**Six-handled toss-and-catch reaction toy**

**Who and why**
- Children and families who want an active game without a screen. Our brand sells it online.
- The toy lights some of its six ball handles. The player throws it, catches it by those handles, and hears the score spoken.
- It travels by parcel and arrives whole, with nothing to assemble. Loose handles and games that reset come back as returns.

**Play**
- Each handle is 50 to 70 mm across, with at least 70 mm clear between neighbours.
- A lit handle can be told from every side.
- The toy senses which handles are held.
- It stands by itself with the start button on top. A second button switches it on and off.
- A catch after a 1 m toss doesn't interrupt the game.

**Size and mass**
- At most 190 mm high as it stands, and 280 mm in any direction.
- At most 700 g, ready to play.

**Strength**
- Each handle: 90 N pull, and 450 N pushed across the ball.
- A fall from 850 mm onto one ball.
- Each button: 100 N from a thumb.
- No handle wobbles, or turns when wrung with 3 N m.

**Power and safety**
- Household cells that the buyer can replace, good for at least 4 hours of play.
- IEC 62115 for electric toys: the cells are shut in, the cover's screws can't get lost, and polarity is marked. A cell put in backwards makes no contact.

**Environment and volume**
- Dry use, indoors or out.
- 50,000 toys a year.

---

## What a throw and a fall ask

A catch after a 1 m toss, stopped over 0.1 m, is about 10 g. A fall is far harder: 0.6 kg × 9.81 × 0.85 m = 5 J. The brief's 450 N across a ball is the case I size for. With the ball's centre 97 mm from the hub's centre and the hub's flat at 46.4 mm, it bends the joint with 450 × 50.6 = 22.8 N m. The 90 N pull is small beside that.

## Where six handles go

I take 60 mm balls. On three square axes, the 70 mm gap needs an arm of (60 + 70)/√2 = 92 mm, and the 280 mm limit allows 110 mm. I choose 97 mm. That gives 77 mm between balls and a 254 mm span. The toy stands on three balls, 172 mm high, with the start button on top.

| Choice | Alternative | Why it loses | Taken |
|---|---|---|---|
| Handles | Six in a flat ring | Even 50 mm balls with 70 mm gaps span 290 mm | Three square axes |
| Necks | Moulded with the hub | On the two pole arms, the 32 mm waist between a 38 mm foot and a 34 mm lip is an undercut | Separate arms |
| Hub seam | Between the arms | All six arms need their own lock: 12 screws | Through four arms; two locks, 4 screws |
| Cells | Three AA side by side, flat | 43.5 × 50.5 mm has a 67 mm diagonal; the free circle between three collars is 51 mm | Standing in an arc round one pole arm |
| Grip sensing | A squeeze switch in each ball | Needs a moving skin on a part that gets dropped | Touch electrode behind the skin |

## Cells set the hub's size

Two cells at 1.1 V each give 2.2 V, too little for a steady 2.5 V rail to the balls. Three give 3.3 V. At a draw of 0.35 A, AA cells of about 2 Ah last 5.7 h; AAA cells of about 1 Ah last under 3 h.

The cells stand 14.85 mm apart, the middle one head down. Their tray reaches 47.8 mm from the hub's centre, so the inside radius is 48.5 mm and the outside 51 mm. A cell lifts straight up until its foot is free, with about half a millimetre left to the ball above, and then leaves sideways. The hatch leaves at 13° to clear the same ball.

Each minus end meets a 6.5 N spring, which holds a 23 g cell up to 6.5/(0.023 × 9.81) = 29 g. Shoulders 0.8 mm higher than each plus contact keep a reversed cell off it.

## Holding an arm without play

Each neck ends in a 26 mm tube with a 3.4 mm wall and two lugs, 22 mm wide, behind the hub's 3.1 mm wall. The tube sees about 20 MPa (24.3 N m over 1,212 mm³). A collar between neck and hub takes the push on one side, and a lug takes the pull on the other: 22.8 N m / 34.8 mm = 655 N, or 10 MPa of shear in the lug. A push square to the lugs has only about 22 mm of lever, so the collar then takes about 1,000 N and each lug half of that.

These are nominal values. I estimate peaks near 50 MPa at lug corners and sockets. PC-ABS yields at about 52 MPa and ABS lower, so necks and hub are PC-ABS.

On the seam, the hub's halves clamp the roots, and cheeks hold the lugs' sides. At the poles, the lugs pass a shaped hole and the arm turns a quarter. A lock screwed on from inside then grips the lugs. Holding faces are 0.04 mm tight.

## A ball that glows and feels

Three side windows, 41 mm wide, and a 29 mm end window leave black rubber stripes about 18 mm wide. The lamps sit on a board near the neck. Behind each stripe lies a 12 mm electrode leg, where it casts no shadow on a window.

A hand over all three legs adds about 4 pF (some 930 mm² behind 5 mm). Moving wires could swamp that, so the touch chip sits in the ball and only a logic level goes down the arm.

The ball's halves are glued on two dowels. The two windows beside the seam belong wholly to the back half and lap over the front, so no seam crosses them. The neck's ledge is wedged between the ball's shoulder and the flange of its stem.

## Buttons under a thumb

Each cap closes a soft switch at 0.6 mm and lands on its board through two feet at 1 mm. At 100 N the start board, held 36.6 mm apart, sees 915 N mm / 6.4 mm³ = 143 MPa, which FR4 stands.

## Pieces and processes at 50,000 a year

| Pieces | Material | Process | What it asks of the shape |
|---|---|---|---|
| Hub halves, neck halves | PC-ABS | Injection moulding | 0.6° draft on walls, 2° on ledges; one slide in the hub front |
| Ball halves, end window | Opal PC | Injection moulding | Raised windows cored to an even wall |
| Grip webs | TPE that bonds to PC | Overmoulding | 2 mm thick, shut off on the windows |
| Collars, locks, button parts, speaker clamp, tray, hatch | ABS | Injection moulding | Pegs left long for heat-staking |
| Electrodes | Brass C260, tinned | Stamping | 0.3 mm strip, legs formed afterwards |
| Cell contacts | Steel DC01, nickel-plated | Stamping | Embossed pips |
| Cell springs | Spring steel, nickel-plated | Coiling | Solderable |
| Boards | FR4 | Etching and soldering | Second holes to thread the button wires through |
| Speaker foam | Foam | Die cutting | Plain disc |

Bought parts are the 27 mm speaker, two switches, ten plug and socket pairs, four capacitors, cells, 33 thread-forming screws, and two hatch screws with nuts.

## Wires through six necks

Four 28 AWG wires run down each neck: supply, ground, lamp return and touch. A 1 mm slot in the ball's stem pinches the 1.2 mm wires, so a tug stays off the solder. All leads plug into one board in the front half. The arm on the back half has a loop in its lead, so that half can stand beside the open hub.

## Building and opening it

1. Overmould the ball halves. Lay in end window, lamp board and electrode, and glue.
2. Close the neck round the stem with two screws and slide on the collar.
3. Fit start button, first pole arm, speaker, tray, main board and power button in the hub front.
4. Lay in the four seam arms. Lock the last arm in the hub back, plug in all leads and drive eight screws.
5. Add cells and hatch.

Those eight screws open the hub for repair. A glued ball can't be opened, so a dead lamp costs a ball.

## Check against the brief

- **Handle size and gap:** met, 60 mm and 77 mm.
- **Lit handle told from every side:** windows face three sides and outward, none toward the hub; to be tested.
- **Sensing a hold:** to be tested.
- **Hearing the score:** a speaker is in; its loudness in play, also outdoors, is to be tested.
- **Stands with start on top, separate power button:** met.
- **Size:** met, 172 mm high and 254 mm at most.
- **Mass:** about 610 g by estimate; to be weighed.
- **Nothing to assemble:** met. Arriving undamaged is to be tested.
- **90 N pull:** met, 45 N a lug and 90/(2π × 11 × 2.4) = 0.5 MPa of shear in the stem's flange.
- **450 N across a ball:** to be tested. The estimated peaks leave almost no margin.
- **850 mm fall:** missed. Taking up 5 J at a steady 450 N needs 11 mm of give, so a square hit can exceed 450 N. The lug corners need larger radii and the sockets thicker walls, sized for the fall's peak force, which has yet to be worked out. The walls can only thicken outward, as the tray stands less than 0.5 mm behind one arm's root; that costs some neck length and mass.
- **100 N on a button:** to be tested; the start board is sized for it.
- **No wobble, 3 N m twist:** to be tested. It rests on 0.04 mm fits, which the moulds must be tuned to.
- **Catch without interruption:** to be tested; the average is 10 g against 29 g, but a hard catch peaks higher. A harder knock can lift a cell for an estimated 4 ms, and a 1,000 µF reserve would then drop 0.35 × 0.004/0.001 = 1.4 V. Below about 4.1 V at the cells, or at a 0.65 A peak, that may reset the game. So four 3,300 µF capacitors stand in the middle of the main board. With 20% tolerance they hold at least 4 × 3,300 × 0.8 = 10,560 µF: at 0.65 A they drop 0.65 × 0.004/0.01056 = 0.25 V, of the 1.4 − (4.1 − 3.3) = 0.6 V that cells at 3.3 V can spare. The 4 ms and the supply's own loss at 0.65 A must still be measured.
- **Cells the buyer can replace:** met, three AA under a hatch with two screws.
- **4 hours of play:** 5.7 h by calculation; to be tested.
- **IEC 62115:** captive screws, polarity marks and reverse-cell shoulders are in; to be tested.
- **Dry use, indoors or out:** dry use needs no seals, and there are none. Outdoors isn't shown: PC-ABS warmed by the sun yields below 52 MPa, so the new lugs and sockets must be worked out for that heat too.
- **50,000 a year:** met by moulding and stamping.

The hub has no wrist-strap eye. One would stand only 0.5 mm from a collar, and take a thin thread and no real cord. On a 0.6 kg toy that is thrown, such a thread can cut into a child's wrist.

The model that follows still has the old lugs and sockets. I won't release it until both are changed.

design.py (build123d, millimetres) builds the pieces and their assembly, and ends with product, the parts list, where each made piece names the folder of its shop programs. Its other words: bodies: what moves as one, the first standing still; joins: how the copies of a body hold; joints: a tree, each at 0 in the pose drawn; after: joints that move first; holds_by: the pair that keeps a setting, or hand, or load; stops: copies that meet at the end of a range; followers: pushed along until they touch; cables: drawn only; order: each copy with the way it comes from, and how far; show: about six seconds of the product at work; comes_out: pulls right out; yearly: how many are made in a year; spec: the ratings, loads, sizes and flows of such a product. Part 1 of 2:

FILE: design.py
"""Six-handled toss-and-catch reaction toy: a hub with cells, speaker and controller, and six lit, touch-sensing balls."""
from functools import cache
from math import acos, asin, cos, degrees, radians, sin, sqrt, tan

from build123d import *


# Skeleton
HUB_R = 51
BALL_R = 30
ARM = 97  # hub centre to ball centre
HUB_HEIGHT = BALL_R + ARM / sqrt(3)  # it stands on three balls

# Moulding
DRAFT = 0.6  # degrees, on walls, ribs and pins
SLOPE = 2  # degrees, on round flanges and ledges that lie along the pull
RIB = 1.5
FIT = 0.15  # play a side between mouldings
PILOT_FIT = 0.1  # the same, where one locates the other
CRUSH = 0.04  # how tight each face is that holds an arm or a ball without play
FAR = 60  # beyond every wall

# Screw bosses, for thread-forming screws of 2.6 (shells) and 2.2 (boards, clamps)
SHELL_SCREW, SMALL_SCREW = (2.6, 8), (2.2, 6.5)
POST_R, PILOT_R, CLEAR_R = 2.8, 1.03, 1.45
SPIGOT_R, SPIGOT_H = 2.1, 1.8  # the spigots take the shear along a seam
WELL_R, WELL_TUBE_R, WELL_FLOOR = 2.6, 3.9, 3.6
SMALL_POST_R, SMALL_PILOT_R, SMALL_CLEAR_R = 2.3, 0.87, 1.25

# Hub: Z is the pole axis, the seam lies in XY and runs through four arms and the power button
HUB_WALL = 2.5
HUB_IN = HUB_R - HUB_WALL
SEAT = 46.4  # the flats under the collars
SEAT_WALL, SEAT_PAD = 3.1, 8  # the wall under a collar; the width of the pads that a collar rests on
SEAT_IN = SEAT - SEAT_WALL
LIP, LIP_H, LIP_ARC = 1.1, 1.5, 32
HUB_SCREW_OUT, HUB_SCREW_SIDE, HUB_PILOT_DEPTH = 42.8, 17.5, 15
HUB_SCREWS = [Vector(HUB_SCREW_OUT, side * HUB_SCREW_SIDE).rotate(Axis.Z, 90 * k) for k in range(4) for side in (1, -1)]
WELL_MOUTH, WELL_MOUTHS = 10.5, [screw + screw.normalized() * 1.5 for screw in HUB_SCREWS]  # each well opens outward before its skin grows too thin

# Neck: Z runs out from the hub centre, the halves part in YZ
NECK_WALL = 2.5
NECK_ROWS = [(19, 49.3), (17.4, 55), (16.3, 60), (16, 64.5), (16.4, 68.5), (17.2, 71.9)]  # radius, height
NECK_FOOT = NECK_ROWS[0][1]
NECK_SCREW_Y, NECK_SCREW_Z, NECK_PILOT_DEPTH = 12, 62.3, 7
ROOT_R, ROOT_BORE, ROOT_END = 13, 9.6, 40
LUG_R, LUG_HALF, LUG_FILLET, LUG_CORNER = 16.5, 11, 0.8, 2
LUG_ROOM_R, HOLE_CHAMFER = LUG_R + 0.3, 0.5  # the room for a lug
POLE_IN = SEAT_IN - (ROOT_R + LUG_FILLET) * tan(radians(DRAFT))  # a pole's wall is as thick as the drafted walls are where the lugs bear
LUG_TOP = POLE_IN + CRUSH - (LUG_R - ROOT_R - LUG_FILLET) * tan(radians(SLOPE))
COLLAR_PILOT, COLLAR_FLAT = 1.1, 15.2  # the pilot's height, and its two flats that clock the collar
CHEEK_W, CHEEK_IN, ARCH_IN = 3, 41, 42.3  # they stiffen the flats on the seam against the lugs' pull
POLE_RING_W, POLE_RING_IN = 2.4, 36  # the same on the poles
COLLAR_R, COLLAR_EDGE, COLLAR_ROUND = 21.1, 0.7, 2.8
COLLAR_SEAM, COLLAR_SEAM_DEPTH = 0.4, 0.25  # the neck's seam runs on across the collar as a groove
COLLAR_RELIEF_R, COLLAR_RELIEF = 19, 0.3  # it seats on its outer edge, and hides the hub's gate
LOCK_SCREW_X, LOCK_TOP, LOCK_PLATE, LOCK_PILOT_END = 20, POLE_RING_IN, 2, 44.4

# Ball: origin at its centre, axes as the neck's
WEB, BALL_WALL = 2, 2.4
CORE_R = BALL_R - WEB
BALL_IN = CORE_R - BALL_WALL
BALL_BASE, BASE_R = -25.6, 14  # a hard shoulder that stands on the neck; the rubber ends beside it, in the neck's cup
STEM_R, STEM_FLANGE_R, STEM_FLANGE, STEM_END = 11, 13.4, 2.4, -30.6
STEM_KEY_R, STEM_KEY = 13, 3  # two keys on the parting
WINDOW = [(0, 10), (9, 9.6), (16.3, 7.4), (19.8, 3), (20.4, -2), (19.2, -9), (16.5, -16), (13, -21.2), (10, -24.4), (6, -27.4), (0, -28.6)]  # half a side window: across, along the arm
WINDOW_TAPER, WINDOW_TOP_TAPER = 3, 25  # degrees; the top edges of the back windows must leave the mould sideways
POCKET_TOP, POCKET_BOTTOM, POCKET_IN, POCKET_CORNER = 7.6, -19, 11, 7  # windows are cored to an even wall
DIMPLE_R, DIMPLE_DEPTH, DIMPLE_RISE = 2.2, 0.25, 9  # in one side window; the rise is in degrees
END_R = 14.7
END_FLANGE_R, END_FLANGE_Z, END_FLANGE = 16.2, 19.6, 1.4
DOWEL_Y, DOWEL_Z, DOWEL_R, DOWEL_L = 16.5, 15.2, 2.6, 5  # two hollow dowels, glued in sockets, join the halves
DOWEL_BORE, DOWEL_LEAD, GLUE_GAP = 1.5, 0.4, 0.08
LEDGE = 1.4

# Touch electrode
STRIP, STRIP_BEND = 0.3, 0.5  # thickness and inner bend radius of all stampings
ELECTRODE_IN, ELECTRODE_OUT, ELECTRODE_LEDGE_R = 15.5, 19, 21.7
EAR_W, EAR_R = 5, 22.9
LEG_W, LEG_R, LEG_BEND, LEG_FLAT, LEG_ARC = 12, 24.55, 68, 1, 60  # each leg is curved about the ball's centre, and lies on the wall
LEG_TAG, LEG_TAG_BEND = 4, 80
LEG_BENDS = [(STRIP_BEND, LEG_BEND, LEG_FLAT), (LEG_R, LEG_ARC, LEG_FLAT), (STRIP_BEND, LEG_TAG_BEND, LEG_TAG)]  # inner radius, angle, and the flat after it
LEG_ROOT = (LEG_R - STRIP_BEND) * sin(radians(LEG_BEND)) - LEG_FLAT * cos(radians(LEG_BEND))
ELECTRODE_Z = STRIP_BEND + (LEG_R - STRIP_BEND) * cos(radians(LEG_BEND)) + LEG_FLAT * sin(radians(LEG_BEND))
SOLDER_HOLE_R, SOLDER_HOLE_BACK = 0.6, 1.8

# Boards
BOARD, WIRE_HOLE_R, PIN_HOLE_R = 1.6, 0.3, 0.375
RELIEF_R, RELIEF_AT = 0.75, 6  # a wire is threaded through a second hole before it is soldered
LAMP_R, LAMP_T, LAMP_Z, LAMP_LEDGE_R = 12.7, 1, -22.2, 11.7
LAMP_KEY, LAMP_KEY_R = 1.5, 11.4
ARM_WAYS, LAMP_PITCH = 4, 2.7  # supply, ground, lamp return, touch signal
LAMP_WIRES = [(0, (k - (ARM_WAYS - 1) / 2) * LAMP_PITCH) for k in range(ARM_WAYS)]
LAMP_LINK = (-9.5, 0)
MAIN_Z, MAIN_HALF, MAIN_LOW, MAIN_CORNER, MAIN_SCREW_R = 12, 39, -12, 33, 36
MAIN_SCREWS = [Vector(MAIN_SCREW_R, 0).rotate(Axis.Z, bearing) for bearing in (0, 90, 180)]
MAIN_PILOT_DEPTH, MAIN_TIE_Z = 14, 18  # a rib ties each post to the wall, above the lugs
PLUG_PITCH, SOCKET_H, PLUG_TOP, PLUG_PRESS = 2, 6, 8, 0.05  # JST PH
SOCKET_FRONT, SOCKET_BACK, SOCKET_END, SOCKET_WALL, SOCKET_FLOOR = 1.7, 2.8, 1.95, 0.6, 1.5
ARM_SOCKETS = {"A": (0, 27, 180), "B": (-5.5, -8, 0), "C": (-27, 4, 270), "D": (27, 4, 90), "E": (-20.5, -8, 0), "F": (22.5, -8, 0)}  # x, y, turn on the board
PAIR_SOCKETS = {"cells": (9.5, -8, 0), "start": (-18.5, 18.5, 225), "speaker": (14, 23, 135), "power": (22, 15, 135)}
RESERVE_R, RESERVE_H, RESERVE_LEADS, RESERVE_LEAD_R = 5, 20, 5, 0.3
RESERVES = [(x, y, 0) for x in (-5.5, 5.5) for y in (0.5, 11.5)]  # capacitors, between the plugs; the chips go on the board's other face
SWITCH_W, SWITCH_BODY, SWITCH_H, STEM_D = 6, 3.5, 5, 3
SWITCH_CLOSES, TRAVEL, SKIRT_GAP = 0.6, 1, 1.6  # two feet beside the switch stop the cap; its skirt stays clear when it is pressed at the rim
CAP_FOOT_IN, CAP_FOOT_OUT = 3.5, 5
CAP_WALL, CAP_FLANGE, CAP_RIB = 1.5, 1.5, 1.1

# Start button: Z runs out from the hub centre
START_SEAT = 46.3
START_IN = START_SEAT - HUB_WALL
START_RING_R, START_RING_TOP = 21.2, 49.4
BEZEL_R, BEZEL_TOP = 15.7, 50.2
START_CAP_R, START_CROWN = 13, 52.4
BEZEL_FLANGE_R, START_FLANGE_R, START_BOARD_TOP = 17.6, 14.3, 41.9
START_SCREW_X, START_BOSS_END, START_PILOT_END = 18.3, 42.1, 47.3  # the bosses end short of the board, so that the screws clamp bezel and wall
START_BOARD_W, START_BOARD_END, START_WIRES = 15, 3.3, [(-7, 3), (7, 3)]

# Power button: Z runs out from the hub centre, X lies in the seam
POWER_BEARING = 135
POWER_CAP_R, POWER_RIM_R, POWER_RIM_TOP, POWER_CROWN_R, POWER_CROWN = 7, 10, 51.7, 4.8, 53.9
POWER_FLANGE_R, POWER_SEAT, POWER_BOARD_TOP = 8.2, 47.6, 43.4
POWER_BOARD_HALF, POWER_BOARD_TAIL, POWER_EAR_X, POWER_EAR_HALF, POWER_WIRES = 8.5, 6, 11.5, 3, [(6.4, -6.4), (-6.4, -6.4)]
POWER_RIB, POWER_BACKING, POWER_SLOT = 2, 2.3, BOARD + 0.25

# Speaker: Z runs out from the hub centre, X is square to the pole axis
GRILLE_TILT, GRILLE_RING_R, GRILLE_RING_W, GRILLE_RING_DEPTH = 42.5, 10.2, 1.6, 0.35
SLOT_W, SLOT_PITCH, SLOT_LENGTHS = 1, 3.3, (8, 11.5, 14, 11.5, 8)
SPEAKER_R, SPEAKER_FACE, SPEAKER_H, SPEAKER_RIM, MAGNET_R, MAGNET_H = 13.5, 46.5, 6, 2.4, 7.5, 2.2
SPEAKER_EDGE, SPEAKER_SEAT_H, SPEAKER_TAG = 0.5, 1.7, (2.5, -10)
CLAMP_SCREW_X, CLAMP_TOP, CLAMP_PLATE, CLAMP_W, CLAMP_PAD_R = 18.5, 23.5, 2, 12, 4.8
FINGER_END, FINGER_H, CLAMP_TONGUE = 9.8, 2, (9, -10.5, 9.8)  # four fingers round the magnet; the tongue's width and its two ends
FOAM_R, FOAM, FOAM_SQUEEZE = 6.5, 2, 0.65
CLAMP_FACE = SPEAKER_FACE - SPEAKER_H - FOAM + FOAM_SQUEEZE

# Battery hatch; bearings are counted from -Y toward +X
HATCH_IN, HATCH_OUT, HATCH_ARC, HATCH_CORNER, HATCH_WALL = 22.9, 42.8, 52, 4, 2.2
TAB_R, TAB_CIRCLE, TAB_BEARING = 4.4, 35.7, 60  # the far tab mirrors the near one
HATCH_GAP, HATCH_FOOT, HATCH_SCREW_SEAT, HATCH_FLOOR, HATCH_SKIRT = 0.2, 25.5, 31, 2.3, 36
HATCH_LEAN, HATCH_TRAVEL = 13, 25  # it comes out on a slant, past the ball above it
HATCH_SCREW, HATCH_PITCH, HATCH_HEAD_R, NUT_AF, NUT_H = (2.5, 12), 0.45, 2.5, 5, 2  # M2.5, head as ISO 7045, nut ISO 4032
HATCH_THREAD, WAIST_R, KEEPER_R = 5, 0.9, 1.05  # captive to IEC 62115: the thread is driven through an undersize hole, in which the waist then slides

# Battery bay: three AA cells (IEC LR6, 14.5 x 50.5 at most, nub 5.5 x 1) stand in an arc, the middle one head down
CELL_R, CELL_L, NUB_R, NUB_H = 7.15, 50.3, 2.55, 1.2
CELL_CIRCLE, CELL_MIDDLE, CELL_STEP, RETURN_CIRCLE = 30.9, -8.8, 27.8, 33
CELL_BEARINGS = [CELL_MIDDLE + k * CELL_STEP for k in (-1, 0, 1)]
CELL_PITCH = 2 * CELL_CIRCLE * sin(radians(CELL_STEP / 2))
RETURN_BEARING = CELL_BEARINGS[2] + degrees(acos((CELL_CIRCLE**2 + RETURN_CIRCLE**2 - CELL_PITCH**2) / (2 * CELL_CIRCLE * RETURN_CIRCLE)))  # one pitch further on
CELL_POCKET_R, CELL_WAIST, TRAY_WALL, TRAY_CHAMFER = 7.35, 9, 1.3, 1.2
TRAY_TOP, TRAY_FLANGE, TRAY_IN, TRAY_OUT, TRAY_ARC = 23.5, 1.8, 21, 41, 78
TRAY_SCREW_CIRCLE, TRAY_SCREW_BEARING = 30, 70
BAY_WALL, BAY_OPENING = 1.6, (23.4, 39.6, 51.5)  # inner and outer radius, half arc
SIGN_CIRCLE, SIGN_L, SIGN_W, SIGN_DEPTH = 41.2, 2.4, 0.7, 0.3  # the pole that points out, moulded beside each cell to IEC 62115
SPRING_R, SPRING_WIRE, SPRING_FITTED, SPRING_FREE = 2.75, 0.5, 4.5, 8.3
CONTACT_W, CONTACT_HOLE_R, PIP_R, PIP_H = 6, 1.1, 1.45, 0.7  # a pip meets a nub, or centres a spring
SHOULDER, SHOULDER_W = STRIP + PIP_H + 0.8, 1.8  # beside each plus contact: a nub enters between them, a flat minus end doesn't
SHOULDER_OUT = CONTACT_W / 2 + FIT + SHOULDER_W
SHOULDER_LAND, SHOULDER_RAMP = 0.5, 30  # inside its land each falls at this angle, and centres the nub of a cell that leans in its pocket
BRIDGE_BACK = TRAY_TOP + SPRING_FITTED + 2 * STRIP
TRAY_FLOOR = BRIDGE_BACK - CELL_L - SPRING_FITTED - PIP_H - 2 * STRIP
FOOT_R, FOOT_L, FOOT_TIP, FOOT_PLAY = 1.6, 4, 1.4, 0.2  # two feet of the tray stand in bosses of the back half
STAKE_R, STAKE_HEAD_R, STAKE_HEAD_H, TERMINAL_PEG = 1, 1.6, 0.5, 5.8  # every peg stands beside its spring, with room for a hot tip of 6
TAG_W, TAG_ROOT, TAG_L = 3, 4.4, 5.5
TAG_BENDS = [(STRIP_BEND, 90, TAG_L)]

# Wires, 28 AWG stranded
WIRE, WIRE_PITCH, WIRE_GRIP = 1.2, 1.25, 1  # each is pinched in a slot of this width next to its solder joint
FORK_L, FORK_H, WIRE_BEND = 3, 5, 4
LOOP_R, LOOP_Y, LOOP_Z, LOOP_RISE = 19, 6, -26, 4  # the slack in the lead of arm F, with which the back half lifts 70 mm off


# Places
def on_arc(radius, bearing, z=0):
    return Vector(radius * sin(radians(bearing)), -radius * cos(radians(bearing)), z)


def between(first, second, z):
    """Midway between two contacts, with X from the first to the second."""
    return Location(Plane(origin=(first + second) / 2 + (0, 0, z), x_dir=second - first, z_dir=(0, 0, 1)))


def facing(z_dir, x_dir):
    return Location(Plane(origin=(0, 0, 0), x_dir=x_dir, z_dir=z_dir))


def slope(run, angle=SLOPE):
    return abs(run) * tan(radians(angle))


def height(sphere_r, r):
    return sqrt(sphere_r**2 - r**2)


RISE = degrees(asin(1 / sqrt(3)))
UPPER_ARM = Vector(cos(radians(RISE)), 0, sin(radians(RISE)))
HUB = Pos(0, 0, HUB_HEIGHT) * facing(UPPER_ARM.rotate(Axis.Z, -30), UPPER_ARM.rotate(Axis.Z, 90))
FLIP = Rot(180, 0, 0)
ARMS = {  # in the hub; X points to the ball's front window
    "A": facing((0, 1, 0), (0, 0, 1)),
    "B": facing((0, 0, 1), (-1, 0, 0)),
    "C": facing((1, 0, 0), (0, 0, 1)),
    "D": facing((-1, 0, 0), (0, 0, 1)),
    "E": facing((0, -1, 0), (0, 0, 1)),
    "F": facing((0, 0, -1), (1, 0, 0)),
}
SEAM_ARMS, POLE_ARMS = "ACDE", "BF"
NECKS = [place * Rot(0, 0, 180 if name in POLE_ARMS else 0) for name, place in ARMS.items()]
BALLS = [place * Pos(0, 0, ARM) for place in ARMS.values()]
NECK_SCREWS = [Pos(0, side * NECK_SCREW_Y, NECK_SCREW_Z) * Rot(0, 90, 0) for side in (1, -1)]
DOWELS = [Pos(0, side * DOWEL_Y, DOWEL_Z) * Rot(0, 90, 0) for side in (1, -1)]
IN_WELL = Pos(0, 0, -WELL_FLOOR) * FLIP
START = facing((1, 1, 1), (-1, 1, 0))
POWER = Rot(0, 0, POWER_BEARING) * facing((1, 0, 0), (0, 1, 0))
SPEAKER = Rot(0, 0, POWER_BEARING) * Rot(0, GRILLE_TILT, 0) * Rot(0, 0, -90)
CLAMP = Rot(0, 0, POWER_BEARING - 90) * Pos(0, CLAMP_FACE * sin(radians(GRILLE_TILT)))
HATCH_SCREWS = [on_arc(TAB_CIRCLE, side * TAB_BEARING) for side in (-1, 1)]
TRAY_SCREWS = [on_arc(TRAY_SCREW_CIRCLE, side * TRAY_SCREW_BEARING) for side in (-1, 1)]
MAIN = Pos(0, 0, MAIN_Z) * Rot(0, 180, 0)  # in the front half, with its sockets toward the open side
CELLS = [on_arc(CELL_CIRCLE, bearing) for bearing in CELL_BEARINGS]
RETURN = on_arc(RETURN_CIRCLE, RETURN_BEARING)
HATCH_BRIDGES = [between(*pair, BRIDGE_BACK) * FLIP for pair in (CELLS[:2], (CELLS[2], RETURN))]  # each has its plus end toward -X, and its spring toward +X
FLOOR_BRIDGE = between(*CELLS[1:], TRAY_FLOOR)
BRIDGES = [*HATCH_BRIDGES, FLOOR_BRIDGE]
TRAY_FEET = [between(*pair, TRAY_FLOOR - TRAY_WALL) for pair in (CELLS[:2], CELLS[1:])]
TERMINALS = [between(CELLS[1], CELLS[0], TRAY_FLOOR) * Pos(CELL_PITCH / 2, 0), Pos(RETURN + (0, 0, TRAY_TOP)) * Rot(0, 0, HATCH_ARC - 90)]  # minus, plus
SPRINGS = [place * Pos(0, 0, STRIP) for place in (*(bridge * Pos(CELL_PITCH / 2, 0) for bridge in BRIDGES), TERMINALS[0])]
FORKS = [TERMINALS[0] * Pos(-1, -4.5, -TRAY_WALL) * Rot(0, 0, 90), TERMINALS[1] * Pos(-2, 0, -TRAY_FLANGE)]  # under the tray, with X along the wire


def on_main(x, y, turn):
    return MAIN * Pos(x, y, BOARD) * Rot(0, 0, turn)


def pin_row(ways):
    return [(k - (ways - 1) / 2) * PLUG_PITCH for k in range(ways)]


# Features that many mouldings share
def pin(r, z0, z1, draft=DRAFT):
    """A round boss or core pin: radius r at z0, growing by the draft toward z1."""
    with BuildPart() as part:
        with BuildSketch(Plane.XZ):
            Polygon((0, z0), (r, z0), (r + slope(z1 - z0, draft), z1), (0, z1), align=None)
        revolve(axis=Axis.Z)
    return part.part


def rib(length, width, z0, z1, draft=DRAFT):
    """A rib or slot: length x width at z0, growing by the draft toward z1."""
    with BuildPart() as part:
        for z, more in ((z0, 0), (z1, 2 * slope(z1 - z0, draft))):
            with BuildSketch(Plane.XY.offset(z)):
                Rectangle(length + more, width + more)
        loft(ruled=True)
    return part.part


def band(edge, root, z0, z1):
    """A round flange or ledge: z0 to z1 at its free edge, and thicker toward its root."""
    more = slope(root - edge)
    with BuildPart() as part:
        with BuildSketch(Plane.XZ):
            Polygon((edge, z0), (root, z0 - more), (root, z1 + more), (edge, z1), align=None)
        revolve(axis=Axis.Z)
    return part.part


def sector(inner, outer, half_arc, corner_in, corner_out):
    """A ring sector about -Y, with round corners."""
    with BuildSketch() as sketch:
        Circle(outer)
        Circle(inner, mode=Mode.SUBTRACT)
        Polygon((0, 0), *(on_arc(2 * outer, b) for b in (-half_arc, 0, half_arc)), align=None, mode=Mode.INTERSECT)
        for radius, corner in ((inner, corner_in), (outer, corner_out)):
            ends = [on_arc(radius, side * half_arc) for side in (-1, 1)]
            fillet([sketch.vertices().sort_by_distance(end)[0] for end in ends], corner)
    return sketch.sketch


def screw_post_ends(depth):
    """The spigot of a screw post, and its pilot hole."""
    return pin(SPIGOT_R, 0, -SPIGOT_H, -SLOPE), pin(PILOT_R, -SPIGOT_H, depth, -DRAFT)


def screw_well():
    """What is cut from the half that a shell screw goes in at: the well, the hole, and the seat of the post's spigot."""
    with BuildPart() as part:
        add(pin(WELL_R, -WELL_FLOOR, -FAR / 2))
        add(pin(CLEAR_R, 0, -WELL_FLOOR, 0))
        add(pin(SPIGOT_R + PILOT_FIT, -SPIGOT_H - FIT, 0, SLOPE))
    return part.part


def stake(staked):
    """A peg through a contact that lies on z = 0; as moulded it is plain and longer, and its end is heat-staked to a head."""
    end_r = STAKE_HEAD_R if staked else STAKE_R
    with BuildPart() as part:
        add(pin(STAKE_R, 0, STRIP, 0))
        add(pin(end_r, STRIP, STRIP + STAKE_HEAD_H * (STAKE_HEAD_R / end_r) ** 2, 0))
    return part.part


# Hub
def hub_body(way, inset=0, seat=SEAT, pole=SEAT):
    """Half the hub as one solid, with the collars' flats; way is +1 for the front, and inset moves the skin inward."""
    with BuildPart() as body:
        add(rib(2 * seat, 2 * seat, 0, way * pole, -DRAFT))
        Sphere(HUB_R - inset, mode=Mode.INTERSECT)
        if way > 0:
            split(bisect_by=Plane(START).offset(START_SEAT - inset), keep=Keep.BOTTOM)
    return body.part


def seat_pads(way):
    """They make up for the draft of the flats on the seam, so that each collar's rim lies square."""
    with BuildPart() as pads:
        with PolarLocations(SEAT - 1 + slope(COLLAR_RELIEF_R - ROOT_BORE, DRAFT), 4):
            add(rib(2, SEAT_PAD, way * ROOT_BORE, way * FAR / 2, -DRAFT))
        Sphere(HUB_R - 0.1, mode=Mode.INTERSECT)
    return pads.part


def power_rim():
    with BuildPart() as rim:
        with BuildSketch(Plane.XZ):
            land, foot = POWER_CAP_R + 1, height(HUB_R, POWER_RIM_R)
            Polygon((0, HUB_IN), (2 * POWER_RIM_R - land, HUB_IN - 1), (2 * POWER_RIM_R - land, 2 * foot - POWER_RIM_TOP), (land, POWER_RIM_TOP), (0, POWER_RIM_TOP + slope(land)), align=None)
        revolve(axis=Axis.Z)
    return rim.part


def root_chamfer():
    """On the inner edge of a neck's hole; it clears the lugs' fillet, and leads them in."""
    return pin(ROOT_R - 0.2, POLE_IN + HOLE_CHAMFER + 0.35, POLE_IN - 1, 45)


def lug_arch(way):
    """A pad inside a flat on the seam, which spans from cheek to cheek over the lug."""
    with BuildPart() as arch:
        with Locations((SEAT_IN, 0)):
            add(rib(2 * (SEAT_IN - ARCH_IN), 2 * LUG_HALF + 1, way * ROOT_BORE, way * FAR / 2))
        add(Rot(0, 90, 0) * pin(LUG_ROOM_R, 0, FAR, 0), mode=Mode.SUBTRACT)
    return arch.part


def seam_holes():
    """The holes on the seam: four in which the hub's screws clamp the necks' roots, and one for the power cap."""
    return [ARMS[name] * pin(ROOT_R - CRUSH, ROOT_END - 1, 2 * FAR, 0) for name in SEAM_ARMS] + [POWER * pin(POWER_CAP_R + 0.25, POWER_SEAT - 1, 2 * FAR, 0)]


def hub_room(way):
    """The inside of a hub half, less the ribs and bosses that both halves have."""
    slot_x, board_back = POWER_BOARD_HALF + FIT + POWER_RIB / 2, POWER_BOARD_TOP - BOARD
    with BuildPart() as room:
        add(hub_body(way, HUB_WALL, SEAT_IN, POLE_IN))
        with Locations(POWER):
            add(band(POWER_RIM_R + 2, 0, POWER_SEAT + slope(POWER_RIM_R + 2 - POWER_FLANGE_R), FAR), mode=Mode.SUBTRACT)
        add([ARMS[name] * root_chamfer() for name in (*SEAM_ARMS, "B" if way > 0 else "F")])
        with PolarLocations(0, 4):  # the lugs wedge between cheeks, which keep the necks from turning
            add(lug_arch(way), mode=Mode.SUBTRACT)
            with Locations([(SEAT_IN, side * (LUG_HALF - CRUSH + CHEEK_W / 2)) for side in (1, -1)]):
                add(rib(2 * (SEAT_IN - CHEEK_IN), CHEEK_W, 0, way * FAR / 2), mode=Mode.SUBTRACT)
        with BuildPart(mode=Mode.SUBTRACT):  # ring round the pole arm's lugs
            add(pin(LUG_ROOM_R + POLE_RING_W, way * POLE_RING_IN, way * SEAT, SLOPE))
            add(pin(LUG_ROOM_R, way * POLE_RING_IN, way * SEAT, -SLOPE), mode=Mode.SUBTRACT)
        with Locations(Rot(0, 0, POWER_BEARING)):  # slotted ribs for the power board
            with Locations([(HUB_IN, side * slot_x) for side in (1, -1)]):
                add(rib(2 * (HUB_IN - board_back + POWER_BACKING), POWER_RIB, 0, way * FAR / 2), mode=Mode.SUBTRACT)
            with Locations((board_back + POWER_SLOT / 2, 0)):
                add(rib(POWER_SLOT, 2 * POWER_EAR_X, way * (POWER_EAR_HALF + FIT), 0))
        with Locations((LOCK_SCREW_X, 0), (-LOCK_SCREW_X, 0)):
            add(pin(SMALL_POST_R, way * LOCK_TOP, way * HUB_R), mode=Mode.SUBTRACT)
    return room.part


def hub_shell(way, room):
    """A hub half round its room, with the holes for the arms and the power cap."""
    with BuildPart() as shell:
        add(POWER * power_rim())
        split(bisect_by=Plane.XY, keep=Keep.TOP if way > 0 else Keep.BOTTOM)
        add(hub_body(way))
        add(seat_pads(way))
        add(room, mode=Mode.SUBTRACT)
        add(seam_holes(), mode=Mode.SUBTRACT)
        with BuildSketch(Plane.XY.offset(way * POLE_IN)) as hole:  # bayonet hole for the pole arm
            Circle(LUG_R + FIT)
            Rectangle(2 * (LUG_HALF + FIT), FAR, mode=Mode.INTERSECT)
            fillet(hole.vertices().filter_by(lambda corner: abs(corner.Y) > 1), LUG_CORNER)
            Circle(ROOT_R + CRUSH)
        extrude(amount=way * (SEAT - POLE_IN), mode=Mode.SUBTRACT)
        with Locations((LOCK_SCREW_X, 0), (-LOCK_SCREW_X, 0)):
            add(pin(SMALL_PILOT_R, way * LOCK_TOP, way * LOCK_PILOT_END, -DRAFT), mode=Mode.SUBTRACT)
    return shell.part


def seam_lips(play=0):
    """The lips that locate the hub halves, in the three quarters that have no button."""
    with BuildPart() as lip:
        with BuildSketch(Plane.XZ):
            with Locations((HUB_IN - 2 * play, 0)):
                Rectangle(LIP + 3 * play, LIP_H + play, align=(Align.MIN, Align.MAX))
        revolve(axis=Axis.Z, revolution_arc=LIP_ARC + 4 * play)
    return [Rot(0, 0, POWER_BEARING + 90 * k - LIP_ARC / 2 - 2 * play) * lip.part for k in (1, 2, 3)]


def hatch_prism(grow, bottom):
    """The hatch's outline, grown all round and drafted from the collar's flat down to bottom."""
    with BuildSketch() as outline:
        add(sector(HATCH_IN, HATCH_OUT, HATCH_ARC, 0.8, HATCH_CORNER))
        for side in (-1, 1):
            centre = on_arc(TAB_CIRCLE, side * TAB_BEARING)
            SlotCenterPoint(centre.rotate(Axis.Z, -side * 8), centre, 2 * TAB_R)
        if grow:
            offset(amount=grow, kind=Kind.INTERSECTION)
    with BuildPart() as prism:
        extrude(outline.sketch, amount=SEAT + 1 - bottom, taper=DRAFT)
    return Pos(0, 0, SEAT + 1) * Rot(0, 180, 0) * prism.part


def start_hole():
    """The hole for the start bezel, with two notches for the start ring's bosses."""
    with BuildPart() as hole:
        with BuildSketch(Plane(START).offset(START_IN)):
            Circle(BEZEL_R + FIT)
            Rectangle(2 * (START_SCREW_X + SMALL_POST_R + FIT), 2 * (SMALL_POST_R + FIT))
        extrude(amount=HUB_WALL)
    return hole.part


def grille_slots():
    slots, tilt = [], radians(GRILLE_TILT)
    for k, length in enumerate(SLOT_LENGTHS):
        across = (k - len(SLOT_LENGTHS) // 2) * SLOT_PITCH
        middle = height(HUB_R, across)
        place = Rot(0, 0, POWER_BEARING) * Pos(middle * sin(tilt), across, middle * cos(tilt))
        slots.append(place * rib(length * cos(tilt), SLOT_W - 0.15, -10, 8))
    return slots


def speaker_seat():
    """A ring whose inner flank centres the speaker; both flanks lie at 45 degrees, to leave the mould."""
    crest_r, crest_z = SPEAKER_R - SPEAKER_EDGE + SPEAKER_SEAT_H, SPEAKER_FACE - SPEAKER_SEAT_H
    with BuildPart() as seat:
        with BuildSketch(Plane.XZ):
            Polygon((crest_r, crest_z), (crest_r + 0.8, crest_z), (crest_r + 4.3, crest_z + 3.5), (crest_r - 3.5, crest_z + 3.5), align=None)
        revolve(axis=Axis.Z)
    return seat.part


def make_hub_front():
    spigot, pilot = screw_post_ends(HUB_PILOT_DEPTH)
    clamp_posts = [CLAMP * Pos(side * CLAMP_SCREW_X, 0) for side in (1, -1)]
    ring_round = (GRILLE_RING_W**2 / 4 + GRILLE_RING_DEPTH**2) / (2 * GRILLE_RING_DEPTH)
    ring_out = (HUB_R + ring_round - GRILLE_RING_DEPTH) / HUB_R
    with BuildPart() as room:
        add(hub_room(1))
        add(SPEAKER * speaker_seat(), mode=Mode.SUBTRACT)
        add(hatch_prism(HATCH_GAP + BAY_WALL, TRAY_TOP), mode=Mode.SUBTRACT)
        with Locations(HUB_SCREWS):
            add(pin(POST_R, 0, FAR / 2), mode=Mode.SUBTRACT)
        with Locations(TRAY_SCREWS):
            add(pin(POST_R, TRAY_TOP, HUB_R), mode=Mode.SUBTRACT)
        with Locations(clamp_posts):
            add(pin(SMALL_POST_R, CLAMP_TOP, HUB_R), mode=Mode.SUBTRACT)
        with PolarLocations(MAIN_SCREW_R, len(MAIN_SCREWS), angular_range=180, endpoint=True):
            add(pin(SMALL_POST_R, MAIN_Z, HUB_R), mode=Mode.SUBTRACT)
            add(Pos(SEAT - MAIN_SCREW_R, 0) * rib(2 * (SEAT - MAIN_SCREW_R), RIB, MAIN_TIE_Z, HUB_R), mode=Mode.SUBTRACT)
    with BuildPart() as hub:
        add(hub_shell(1, room.part))
        add(seam_lips())
        with Locations(HUB_SCREWS):
            add(spigot)
            add(pilot, mode=Mode.SUBTRACT)
        with Locations(MAIN_SCREWS):
            add(pin(SMALL_PILOT_R, MAIN_Z, MAIN_Z + MAIN_PILOT_DEPTH, -DRAFT), mode=Mode.SUBTRACT)
        add(start_hole(), mode=Mode.SUBTRACT)
        # Grille
        add(grille_slots(), mode=Mode.SUBTRACT)
        with Locations(SPEAKER * Pos(0, 0, height(HUB_R, GRILLE_RING_R) * ring_out)):
            Torus(GRILLE_RING_R * ring_out, ring_round, mode=Mode.SUBTRACT)
        with Locations(clamp_posts):
            add(pin(SMALL_PILOT_R, CLAMP_TOP, CLAMP_TOP + 11, -DRAFT), mode=Mode.SUBTRACT)
        # Battery bay
        add(hatch_prism(HATCH_GAP, HATCH_FOOT), mode=Mode.SUBTRACT)
        with BuildSketch(Plane.XY.offset(TRAY_TOP)):
            add(sector(*BAY_OPENING, 2, 3))
        extrude(amount=HATCH_FOOT - TRAY_TOP, mode=Mode.SUBTRACT)
        with Locations(HATCH_SCREWS):  # funnels that lead the screws to their nuts
            add(pin(CLEAR_R, TRAY_TOP, HATCH_FOOT, 20), mode=Mode.SUBTRACT)
        with BuildSketch(Plane.XY.offset(HATCH_FOOT)):
            for k, bearing in enumerate(CELL_BEARINGS):
                with Locations(Pos(on_arc(SIGN_CIRCLE, bearing)) * Rot(0, 0, bearing)):
                    Rectangle(SIGN_L, SIGN_W)
                    if k != 1:
                        Rectangle(SIGN_W, SIGN_L)
        extrude(amount=-SIGN_DEPTH, mode=Mode.SUBTRACT)
        with Locations(TRAY_SCREWS):
            add(pin(PILOT_R, TRAY_TOP, TRAY_TOP + 14, -DRAFT), mode=Mode.SUBTRACT)
    return hub.part


def make_hub_back():
    with BuildPart() as room:
        add(hub_room(-1))
        with Locations(HUB_SCREWS):
            add(pin(WELL_TUBE_R, 0, -FAR / 2), mode=Mode.SUBTRACT)
        with Locations(TRAY_FEET):
            add(pin(FOOT_R + FOOT_PLAY + RIB, -FOOT_PLAY, -FAR / 2), mode=Mode.SUBTRACT)
    with BuildPart() as hub:
        add(hub_shell(-1, room.part))
        add(seam_lips(PILOT_FIT), mode=Mode.SUBTRACT)
        with Locations(HUB_SCREWS):
            add(screw_well(), mode=Mode.SUBTRACT)
        with Locations(WELL_MOUTHS):
            add(pin(WELL_R - 0.2, -WELL_MOUTH, -FAR / 2), mode=Mode.SUBTRACT)
        with Locations(TRAY_FEET):
            add(pin(FOOT_R + FOOT_PLAY, 0, -2 * FOOT_L, -DRAFT), mode=Mode.SUBTRACT)
    return hub.part


def make_arm_lock():
    """Screwed under a pole arm; its two jaws wedge on the lugs' sides, so that the arm can't turn."""
    jaw_top, grip = POLE_IN - 0.3, LUG_HALF - slope(height(ROOT_R, LUG_HALF), DRAFT) - CRUSH
    with BuildPart() as lock:
        with BuildSketch(Plane.XY.offset(LOCK_TOP)):
            Circle(LUG_R)
            SlotCenterToCenter(2 * LOCK_SCREW_X, 7)
            Circle(ROOT_BORE, mode=Mode.SUBTRACT)
            with Locations((LOCK_SCREW_X, 0), (-LOCK_SCREW_X, 0)):
                Circle(SMALL_CLEAR_R, mode=Mode.SUBTRACT)
        extrude(amount=-LOCK_PLATE)
        with BuildPart():
            add(pin(LUG_R, LOCK_TOP, jaw_top, -SLOPE))
            add(pin(ROOT_R + FIT, LOCK_TOP, jaw_top, SLOPE), mode=Mode.SUBTRACT)
            add(rib(FAR, 2 * (grip - slope(ROOT_END - LOCK_TOP)), LOCK_TOP, jaw_top, SLOPE), mode=Mode.SUBTRACT)
    return lock.part


# Arms
def make_collar():
    """The neck presses on its inner edge and the hub on its outer one: it twists a little, and like a disc spring keeps the arm's lugs tight."""
    bore, foot_r = LUG_R + FIT, NECK_ROWS[0][0]
    seat, shoulder = SEAT - CRUSH, NECK_FOOT - slope(foot_r - bore) + CRUSH
    with BuildPart() as collar:
        with BuildSketch(Plane.XZ):
            with BuildLine():
                crown = RadiusArc((COLLAR_R - 0.02, SEAT + COLLAR_EDGE), (foot_r + 0.2, NECK_FOOT - CRUSH), -COLLAR_ROUND)
                Polyline(
                    crown @ 1, (bore + 0.05, shoulder), (bore, SEAT + COLLAR_RELIEF),
                    (COLLAR_RELIEF_R - COLLAR_RELIEF, SEAT + COLLAR_RELIEF), (COLLAR_RELIEF_R, seat), (COLLAR_R, seat), crown @ 0,
                )
            make_face()
        revolve(axis=Axis.Z)
        with BuildSketch(Plane.XY.offset(SEAT + COLLAR_RELIEF)):  # flats in the bore
            Circle(bore + 0.5)
            Rectangle(FAR, 2 * (COLLAR_FLAT + PILOT_FIT), mode=Mode.SUBTRACT)
        extrude(amount=NECK_FOOT - SEAT - COLLAR_RELIEF - 0.2)
        with BuildPart(mode=Mode.SUBTRACT):
            with Locations((0, 0, SEAT)):
                Box(COLLAR_SEAM, FAR, FAR / 4)
            with Locations((0, 0, crown.arc_center.Y)):
                Torus(crown.arc_center.X, COLLAR_ROUND - COLLAR_SEAM_DEPTH, mode=Mode.SUBTRACT)
            Cylinder(foot_r, 2 * FAR, mode=Mode.SUBTRACT)
    return collar.part


def beyond_flats(half):
    """All that lies outside two flats on the neck, which are drafted from its parting."""
    with BuildSketch() as sketch:
        Polygon((LUG_R, half - slope(LUG_R, DRAFT)), (LUG_R, 2 * LUG_R), (-LUG_R, 2 * LUG_R), (-LUG_R, half - slope(LUG_R, DRAFT)), (0, half), align=None)
        mirror(about=Plane.XZ)
    return sketch.sketch


@cache
def neck_body():
    """The neck as one solid: root, lugs, the pilot for the collar, and the waisted skin."""
    foot_r, lip_z = NECK_ROWS[0][0], NECK_ROWS[-1][1]
    shoulder, flare = NECK_FOOT - slope(foot_r - LUG_R), SEAT + LUG_FILLET
    spare = 0.01  # the cut for the lugs stays off the round faces
    with BuildPart() as body:
        with BuildSketch(Plane.XZ) as section:
            with BuildLine():
                skin = Spline(NECK_ROWS)
                Polyline(
                    skin @ 1, (0, lip_z), (0, ROOT_END - slope(LUG_R, 0.75 * SLOPE)), (LUG_R, ROOT_END), (LUG_R, LUG_TOP), (ROOT_R, LUG_TOP + slope(LUG_R - ROOT_R)),
                    (ROOT_R, flare), (LUG_R, NECK_FOOT - COLLAR_PILOT), (LUG_R, shoulder), skin @ 0,
                )
            make_face()
            fillet([section.vertices().sort_by_distance((ROOT_R, z))[0] for z in (LUG_TOP, flare)], LUG_FILLET)
        revolve(axis=Axis.Z)
        with BuildSketch(mode=Mode.PRIVATE) as lugs:  # two lugs are left of the flange
            Circle(LUG_R + spare)
            add(beyond_flats(LUG_HALF), mode=Mode.SUBTRACT)
            fillet(lugs.vertices().filter_by(lambda corner: min(abs(corner.X), abs(corner.Y)) > 1), LUG_CORNER)
        with BuildSketch(Plane.XY.offset(SEAT - 1)):
            Circle(2 * LUG_R)
            add(lugs.sketch, mode=Mode.SUBTRACT)
            Circle(ROOT_R + spare, mode=Mode.SUBTRACT)
        extrude(amount=ROOT_END - SEAT, mode=Mode.SUBTRACT)
        with BuildSketch(Plane.XY.offset(shoulder)):
            add(beyond_flats(COLLAR_FLAT))
        extrude(amount=SEAT - shoulder, mode=Mode.SUBTRACT)
    return body.part


@cache
def neck_room():
    """The neck's inside: the root's wall runs as a cone into the skin; a ledge is wedged between the ball's flange and its shoulder."""
    throat, flange_r = STEM_R - CRUSH, STEM_FLANGE_R + 0.3
    hook, base = ARM + STEM_END + STEM_FLANGE - CRUSH, ARM + BALL_BASE + CRUSH
    rows = [(r - NECK_WALL, z) for r, z in NECK_ROWS[1:-2]]
    with BuildPart() as room:
        with BuildSketch(Plane.XZ):
            with BuildLine():
                wall = Spline((ROOT_BORE, SEAT - 0.5), (ROOT_R, NECK_FOOT), *rows, (flange_r, hook - slope(flange_r - STEM_FLANGE_R)), tangents=((0.4, 1), (0, 1)))
                cup = RadiusArc((height(BALL_R, base - ARM), base), (BALL_R, ARM), -BALL_R)
                Polyline(wall @ 0, (ROOT_BORE, ROOT_END - 1), (0, ROOT_END - 1), (0, ARM), cup @ 1)
                Polyline(cup @ 0, (throat, base - slope((cup @ 0).X - throat)), (throat, hook + slope(STEM_FLANGE_R - throat)), wall @ 1)
            make_face()
        revolve(axis=Axis.Z)
        with Locations((0, 0, hook - 1)):
            Box(STEM_KEY - 2 * CRUSH, 2 * (STEM_KEY_R + FIT), 5, align=(Align.CENTER, Align.CENTER, Align.MIN))
    return room.part


def make_neck_front():
    spigot, pilot = screw_post_ends(NECK_PILOT_DEPTH)
    with BuildPart() as room:
        add(neck_room())
        with Locations(NECK_SCREWS):
            add(pin(POST_R, 0, FAR / 2), mode=Mode.SUBTRACT)
    with BuildPart() as neck:
        add(neck_body())
        split(bisect_by=Plane.YZ, keep=Keep.TOP)
        add(room.part, mode=Mode.SUBTRACT)
        with Locations(NECK_SCREWS):
            add(spigot)
            add(pilot, mode=Mode.SUBTRACT)
    return neck.part


def make_neck_back():
    with BuildPart() as room:
        add(neck_room())
        with Locations(NECK_SCREWS):
            add(pin(WELL_TUBE_R, 0, -FAR / 2), mode=Mode.SUBTRACT)
    with BuildPart() as neck:
        add(neck_body())
        split(bisect_by=Plane.YZ, keep=Keep.BOTTOM)
        add(room.part, mode=Mode.SUBTRACT)
        with Locations(NECK_SCREWS):
            add(screw_well(), mode=Mode.SUBTRACT)
    return neck.part


def window_outline(depth, inset=0):
    """The front window's outline in the plane x = depth; on the ball's skin it passes through WINDOW."""
    half, top = [], WINDOW[0][1]
    for across, along in WINDOW:
        below_skin = sqrt(BALL_R**2 - across**2 - along**2) - depth
        taper = WINDOW_TAPER + (WINDOW_TOP_TAPER - WINDOW_TAPER) * min(max(1.4 * along / top, 0), 1) * (not inset)
        outward = Vector(across, along - (top + WINDOW[-1][1]) / 2).normalized()
        way = Vector(0, 1) if along > 0 else outward
        half.append(Vector(across, along) + way * below_skin * tan(radians(taper)) - outward * inset)
    with BuildSketch(Plane.YZ.offset(depth)) as outline:
        with BuildLine():
            Spline(*half[::-1], *(Vector(-p.X, p.Y) for p in half[1:-1]), periodic=True)
        make_face()
    return outline.sketch


@cache
def window_prism(inset=0):
    with BuildPart() as prism:
        loft([window_outline(depth, inset) for depth in (BALL_R / 4, BALL_R + 1)], ruled=True)
    return prism.part


def under_base():
    """All that lies below the ball's shoulder, which is a flat cone for draft."""
    rim = height(BALL_R, BALL_BASE)
    with BuildPart() as part:
        with BuildSketch(Plane.XZ):
            Polygon((0, BALL_BASE - slope(rim)), (2 * rim, BALL_BASE + slope(rim)), (2 * rim, -FAR), (0, -FAR), align=None)
        revolve(axis=Axis.Z)
    return part.part


def ball_body(windows):
    """The ball under its rubber as one solid, with its keyed stem and the raised windows at these bearings."""
    with BuildPart() as body:
        for bearing in windows:
            add(Rot(0, 0, bearing) * window_prism())
        Sphere(BALL_R, rotation=(0, 0, windows[0] + 60), mode=Mode.INTERSECT)
        Sphere(CORE_R, rotation=(0, 0, windows[0] + 60))
        add(pin(BASE_R, -BALL_R, 0, 0))
        add(under_base(), mode=Mode.SUBTRACT)
        add(pin(STEM_R, STEM_END + 1, 0, 0))
        add(band(STEM_FLANGE_R, 0, STEM_END, STEM_END + STEM_FLANGE))
        with Locations((0, 0, BALL_BASE + 1)):
            Box(STEM_KEY, 2 * STEM_KEY_R, BALL_BASE - STEM_END, align=(Align.CENTER, Align.CENTER, Align.MAX))
    return body.part


def ball_room(boss):
    """The ball's inside, less the dowels' bosses and the ledges for lamp board, electrode and end window; the stem's floor pinches the wires."""
    lamp_top, bore, ledge_top = LAMP_Z + LAMP_T + 2 * PILOT_FIT, STEM_R - BALL_WALL, ELECTRODE_Z - 0.05
    with BuildPart() as ledge:  # under the electrode's ears; its legs pass between
        add(band(ELECTRODE_LEDGE_R, BALL_R, ledge_top - LEDGE, ledge_top))
        with Locations([(BALL_R, side * (BALL_R + EAR_W), 0) for side in (1, -1)]):
            Box(2 * BALL_R, 2 * BALL_R, FAR, mode=Mode.SUBTRACT)
        add(Rot(0, -90, 0) * rib(FAR, 2 * LEG_W, 0, FAR, -DRAFT), mode=Mode.SUBTRACT)
    with BuildPart() as room:
        Sphere(BALL_IN, rotation=(0, 0, 90))
        add(band(LAMP_LEDGE_R, BALL_R, lamp_top, lamp_top + LEDGE), mode=Mode.SUBTRACT)
        add(ledge.part, mode=Mode.SUBTRACT)
        add(band(END_R - 0.3, BALL_R, END_FLANGE_Z - 0.2 - LEDGE, END_FLANGE_Z - 0.2), mode=Mode.SUBTRACT)
        with Locations(DOWELS):
            add(boss, mode=Mode.SUBTRACT)
        add(band(END_FLANGE_R + FIT, 0, END_FLANGE_Z - PILOT_FIT, END_FLANGE_Z + END_FLANGE + PILOT_FIT))
        add(pin(END_R + FIT, END_FLANGE_Z, BALL_R + 1, 0))
        add(band(bore, 0, STEM_END + STEM_FLANGE, LAMP_Z))
        add(rib(WIRE_GRIP, ARM_WAYS * WIRE_PITCH + FIT, STEM_END - 1, LAMP_Z, 0))
    return room.part


def dowel_cores(r, start, way):
    """The holes in the dowels' bosses; they end just inside the ball's wall."""
    with BuildPart() as cores:
        with Locations(DOWELS):
            add(pin(r, start, way * FAR / 2, -DRAFT))
        Sphere(BALL_IN + 0.6, mode=Mode.INTERSECT)
    return cores.part


def make_ball_front():
    with BuildPart() as pocket:
        add(window_prism(BALL_WALL + 0.4))
        Sphere(BALL_R - BALL_WALL, rotation=(0, 0, 90), mode=Mode.INTERSECT)
        split(bisect_by=Plane(origin=(0, 0, POCKET_BOTTOM), z_dir=(-slope(1), 0, 1)), keep=Keep.TOP)
    with BuildPart() as room:
        add(ball_room(pin(DOWEL_BORE + RIB, 0, FAR / 2)))
        with Locations((LAMP_KEY_R, 0, LAMP_Z)):  # key for the lamp board
            Box(BALL_R, LAMP_KEY, 3, align=(Align.MIN, Align.CENTER, Align.CENTER), mode=Mode.SUBTRACT)
        with Locations([(ELECTRODE_LEDGE_R - 0.3, side * (EAR_W / 2 + FIT + RIB / 2), ELECTRODE_Z + 0.4) for side in (1, -1)]):  # ribs beside an ear of the electrode
            Box(BALL_R, RIB, 2, align=(Align.MIN, Align.CENTER, Align.CENTER), mode=Mode.SUBTRACT)
        add(pocket.part)
    with BuildPart() as ball:
        add(ball_body([0]))
        split(bisect_by=Plane.YZ, keep=Keep.TOP)
        add(room.part, mode=Mode.SUBTRACT)
        with Locations(DOWELS):
            add(pin(DOWEL_R, 0, -DOWEL_L, -DRAFT))
        add(dowel_cores(DOWEL_BORE, -DOWEL_L, 1), mode=Mode.SUBTRACT)
    return ball.part


def make_ball_back():
    """Its two windows reach past the parting and lap over the front half, so no seam crosses them."""
    dimple_round = (DIMPLE_R**2 + DIMPLE_DEPTH**2) / (2 * DIMPLE_DEPTH)
    with BuildPart() as front_room:
        with Locations(Rot(0, 90, 0)):
            add(pin(CORE_R + PILOT_FIT, 0, FAR / 2))
        with Locations((0, 0, BALL_BASE + 1.5)):
            Box(FAR, FAR, FAR, align=(Align.MIN, Align.CENTER, Align.MAX))
    with BuildPart() as pockets:
        for x, less in ((0, 0), (-BALL_R, slope(BALL_R))):
            with BuildSketch(Plane.YZ.offset(x)):
                with Locations((POCKET_IN + BALL_R / 2, (POCKET_TOP + POCKET_BOTTOM) / 2)):
                    RectangleRounded(BALL_R - 2 * less, POCKET_TOP - POCKET_BOTTOM - 2 * less, POCKET_CORNER - less)
        loft(ruled=True)
        mirror(about=Plane.XZ)
        Sphere(BALL_R - BALL_WALL, mode=Mode.INTERSECT)
    with BuildPart() as ball:
        add(ball_body([120, 240]))
        add(front_room.part, mode=Mode.SUBTRACT)
        add(ball_room(pin(DOWEL_R + 1.3, 0, -FAR / 2)), mode=Mode.SUBTRACT)
        add(pockets.part, mode=Mode.SUBTRACT)
        add(dowel_cores(DOWEL_R + GLUE_GAP, 0, -1), mode=Mode.SUBTRACT)
        with Locations(DOWELS):
            add(pin(DOWEL_R + DOWEL_LEAD, 0, -1, -30), mode=Mode.SUBTRACT)
        with Locations(Rot(DIMPLE_RISE, 0, 0) * Pos(0, BALL_R + dimple_round - DIMPLE_DEPTH - DIMPLE_R**2 / (2 * BALL_R), 0)):
            Sphere(dimple_round, mode=Mode.SUBTRACT)
    return ball.part


def make_end_window():
    bore, top = END_R - BALL_WALL + 0.2, END_FLANGE_Z + END_FLANGE
    with BuildPart() as window:
        with BuildSketch(Plane.XZ):
            with BuildLine():
                outer = RadiusArc((0, BALL_R), (END_R - 0.05, height(BALL_R, END_R - 0.05)), BALL_R)
                inner = RadiusArc((0, CORE_R), (bore, height(CORE_R, bore)), CORE_R)
                Polyline(outer @ 1, (END_R + 0.05, top), (END_FLANGE_R - 0.05, top), (END_FLANGE_R, END_FLANGE_Z), (bore + 0.1, END_FLANGE_Z), inner @ 1)
                Line(inner @ 0, outer @ 0)
            make_face()
        revolve(axis=Axis.Z)
    return window.part

def grip_web(keep):
    """The rubber between the four windows, on one side of the ball's parting; it is moulded onto its half of the ball, and meets the other in a hairline."""
    with BuildPart() as web:
        Sphere(BALL_R, rotation=(0, 0, 90))
        Sphere(CORE_R, rotation=(0, 0, 90), mode=Mode.SUBTRACT)
        add(pin(END_R, 0, FAR, 0), mode=Mode.SUBTRACT)
        add(pin(BASE_R, 0, -FAR, 0), mode=Mode.SUBTRACT)
        add(under_base(), mode=Mode.SUBTRACT)
        split(bisect_by=Plane.YZ, keep=keep)
        with PolarLocations(0, 3):
            add(window_prism(), mode=Mode.SUBTRACT)
    return web.part


def make_grip_web_front():
    return grip_web(Keep.TOP)


def make_grip_web_back():
    return grip_web(Keep.BOTTOM)


def past_bend(place, radius, angle):
    return place * Pos(0, 0, -radius) * Rot(0, angle, 0) * Pos(0, 0, radius)


def bent_tab(root, width, bends):
    """A strip that leaves the plane z = 0..STRIP at x = root, bends down, and has a solder hole near its end."""
    place = Pos(root, 0)
    with BuildPart() as tab:
        for n, (radius, angle, length) in enumerate(bends, 1):
            with BuildSketch(Plane(place * Plane.YZ.location)):
                Rectangle(width, STRIP, align=(Align.CENTER, Align.MIN))
            revolve(axis=(place * Pos(0, 0, -radius)).y_axis, revolution_arc=angle)
            place = past_bend(place, radius, angle)
            with BuildSketch(Plane(place)) as leg:
                Rectangle(length, width, align=(Align.MIN, Align.CENTER))
                if n == len(bends):
                    fillet(leg.vertices().group_by(Axis.X)[-1], 1)
                    with Locations((length - SOLDER_HOLE_BACK, 0)):
                        Circle(SOLDER_HOLE_R, mode=Mode.SUBTRACT)
            extrude(amount=STRIP)
            place *= Pos(length, 0)
    return tab.part


def solder_hole(root, bends):
    """Where a wire meets a bent tab: the middle of its hole, with Z square to the strip."""
    place = Pos(root, 0)
    for radius, angle, length in bends:
        place = past_bend(place, radius, angle) * Pos(length, 0)
    return place * Pos(-SOLDER_HOLE_BACK, 0)


def make_electrode():
    """A ring behind the black band, with a leg on the wall behind each black stripe."""
    with BuildPart() as electrode:
        with BuildSketch():
            Circle(ELECTRODE_OUT)
            with PolarLocations(0, 3):
                Rectangle(EAR_R, EAR_W, align=(Align.MIN, Align.CENTER))
            with PolarLocations(0, 3, start_angle=60):
                Rectangle(LEG_ROOT, LEG_W, align=(Align.MIN, Align.CENTER))
            Circle(ELECTRODE_IN, mode=Mode.SUBTRACT)
        extrude(amount=STRIP)
        with PolarLocations(0, 3, start_angle=60):
            add(bent_tab(LEG_ROOT, LEG_W, LEG_BENDS))
    return electrode.part


# Buttons
def cap_cross(board_top, crown, bore):
    """Two crossed ribs under a cap's crown, which rest on the switch's stem; one straddles the switch on two feet."""
    stem_top = board_top + SWITCH_H
    with BuildPart() as cross:
        add(rib(CAP_RIB, 2 * bore + 0.4, board_top + SKIRT_GAP, crown))
        add(rib(CAP_RIB, 2 * CAP_FOOT_OUT, board_top + TRAVEL, board_top + SKIRT_GAP, 0))
        add(rib(FAR, 2 * CAP_FOOT_IN, stem_top, board_top), mode=Mode.SUBTRACT)
        add(rib(2 * bore + 0.4, CAP_RIB, stem_top, crown))
        Sphere(crown - CAP_WALL / 2, rotation=(90, 0, 0), mode=Mode.INTERSECT)
    return cross.part


def make_start_cap():
    rim, crown = START_BOARD_TOP + SKIRT_GAP, START_CROWN
    bore, edge_r = START_CAP_R - CAP_WALL, START_CAP_R - 0.1
    with BuildPart() as cap:
        with BuildSketch(Plane.XZ):
            with BuildLine():
                outer = CenterArc((0, 0), crown, 90, -degrees(asin((edge_r - 0.5) / crown)))
                edge = TangentArc(outer @ 1, (edge_r, height(crown, edge_r) - 0.4), tangent=outer % 1)
                inner = CenterArc((0, 0), crown - CAP_WALL, 90, -degrees(asin((bore - 0.1) / (crown - CAP_WALL))))
                Polyline(edge @ 1, (START_CAP_R, rim + CAP_FLANGE), (START_FLANGE_R - 0.05, rim + CAP_FLANGE), (START_FLANGE_R, rim), (bore, rim), inner @ 1)
                Line(inner @ 0, outer @ 0)
            make_face()
        revolve(axis=Axis.Z)
        add(cap_cross(START_BOARD_TOP, crown, bore))
    return cap.part


def make_start_bezel():
    bore, stop = START_CAP_R + 0.2, START_BOARD_TOP + SKIRT_GAP + CAP_FLANGE
    with BuildPart() as bezel:
        with BuildSketch(Plane.XZ):
            Polygon(
                (bore, stop), (START_FLANGE_R + 0.2, stop), (START_FLANGE_R + 0.3, START_BOARD_TOP), (BEZEL_FLANGE_R, START_BOARD_TOP), (BEZEL_FLANGE_R - 0.05, START_IN),
                (BEZEL_R, START_IN), (BEZEL_R - 0.08, START_RING_TOP + 0.1), (bore + 0.8, BEZEL_TOP), (bore + 0.08, BEZEL_TOP), align=None,
            )
        revolve(axis=Axis.Z)
        with BuildSketch(Plane.XY.offset(START_BOARD_TOP)):  # notches for the start ring's bosses
            with PolarLocations(START_SCREW_X + 2, 2):
                SlotCenterToCenter(4, 2 * (SMALL_POST_R + FIT))
        extrude(amount=START_IN - START_BOARD_TOP, mode=Mode.SUBTRACT)
    return bezel.part


def make_start_ring():
    bore = BEZEL_R + PILOT_FIT
    with BuildPart() as ring:
        with BuildSketch(Plane.XZ):
            with BuildLine():
                crown = RadiusArc((bore + 0.05, START_RING_TOP), (START_RING_R - 0.02, START_SEAT + COLLAR_EDGE), 14)
                Polyline(crown @ 1, (START_RING_R, START_SEAT), (bore, START_SEAT), crown @ 0)
            make_face()
        revolve(axis=Axis.Z)
        with Locations((START_SCREW_X, 0), (-START_SCREW_X, 0)):  # bosses
            add(pin(SMALL_POST_R, START_SEAT, START_BOSS_END, -DRAFT))
            add(pin(SMALL_PILOT_R, START_BOSS_END, START_PILOT_END, -DRAFT), mode=Mode.SUBTRACT)
    return ring.part


def make_power_cap():
    rim, crown = POWER_BOARD_TOP + SKIRT_GAP, POWER_CROWN
    bore = POWER_CAP_R - CAP_WALL
    with BuildPart() as cap:
        with BuildSketch(Plane.XZ):
            with BuildLine():
                top = TangentArc((0, crown), (POWER_CROWN_R, crown - 0.3), tangent=(1, 0))
                shoulder = TangentArc(top @ 1, (POWER_CAP_R - 0.1, POWER_RIM_TOP), tangent=top % 1)
                Polyline(
                    shoulder @ 1, (POWER_CAP_R, POWER_SEAT), (POWER_FLANGE_R - 0.05, POWER_SEAT), (POWER_FLANGE_R, POWER_SEAT - CAP_FLANGE), (POWER_CAP_R, POWER_SEAT - CAP_FLANGE),
                    (POWER_CAP_R - 0.05, rim), (bore, rim), (bore - 0.15, POWER_RIM_TOP - 0.3), (POWER_CROWN_R - 0.4, crown - CAP_WALL - 0.2), (STEM_D / 2, crown - CAP_WALL), (0, crown - CAP_WALL), top @ 0,
                )
            make_face()
        revolve(axis=Axis.Z)
        add(cap_cross(POWER_BOARD_TOP, crown, bore))
    return cap.part


# Speaker clamp and battery bay
def make_speaker_foam():
    """Stuck on the magnet; squeezed by a third, it presses the speaker into its seat."""
    with BuildPart() as foam:
        with BuildSketch():
            Circle(FOAM_R)
        extrude(amount=FOAM)
    return foam.part
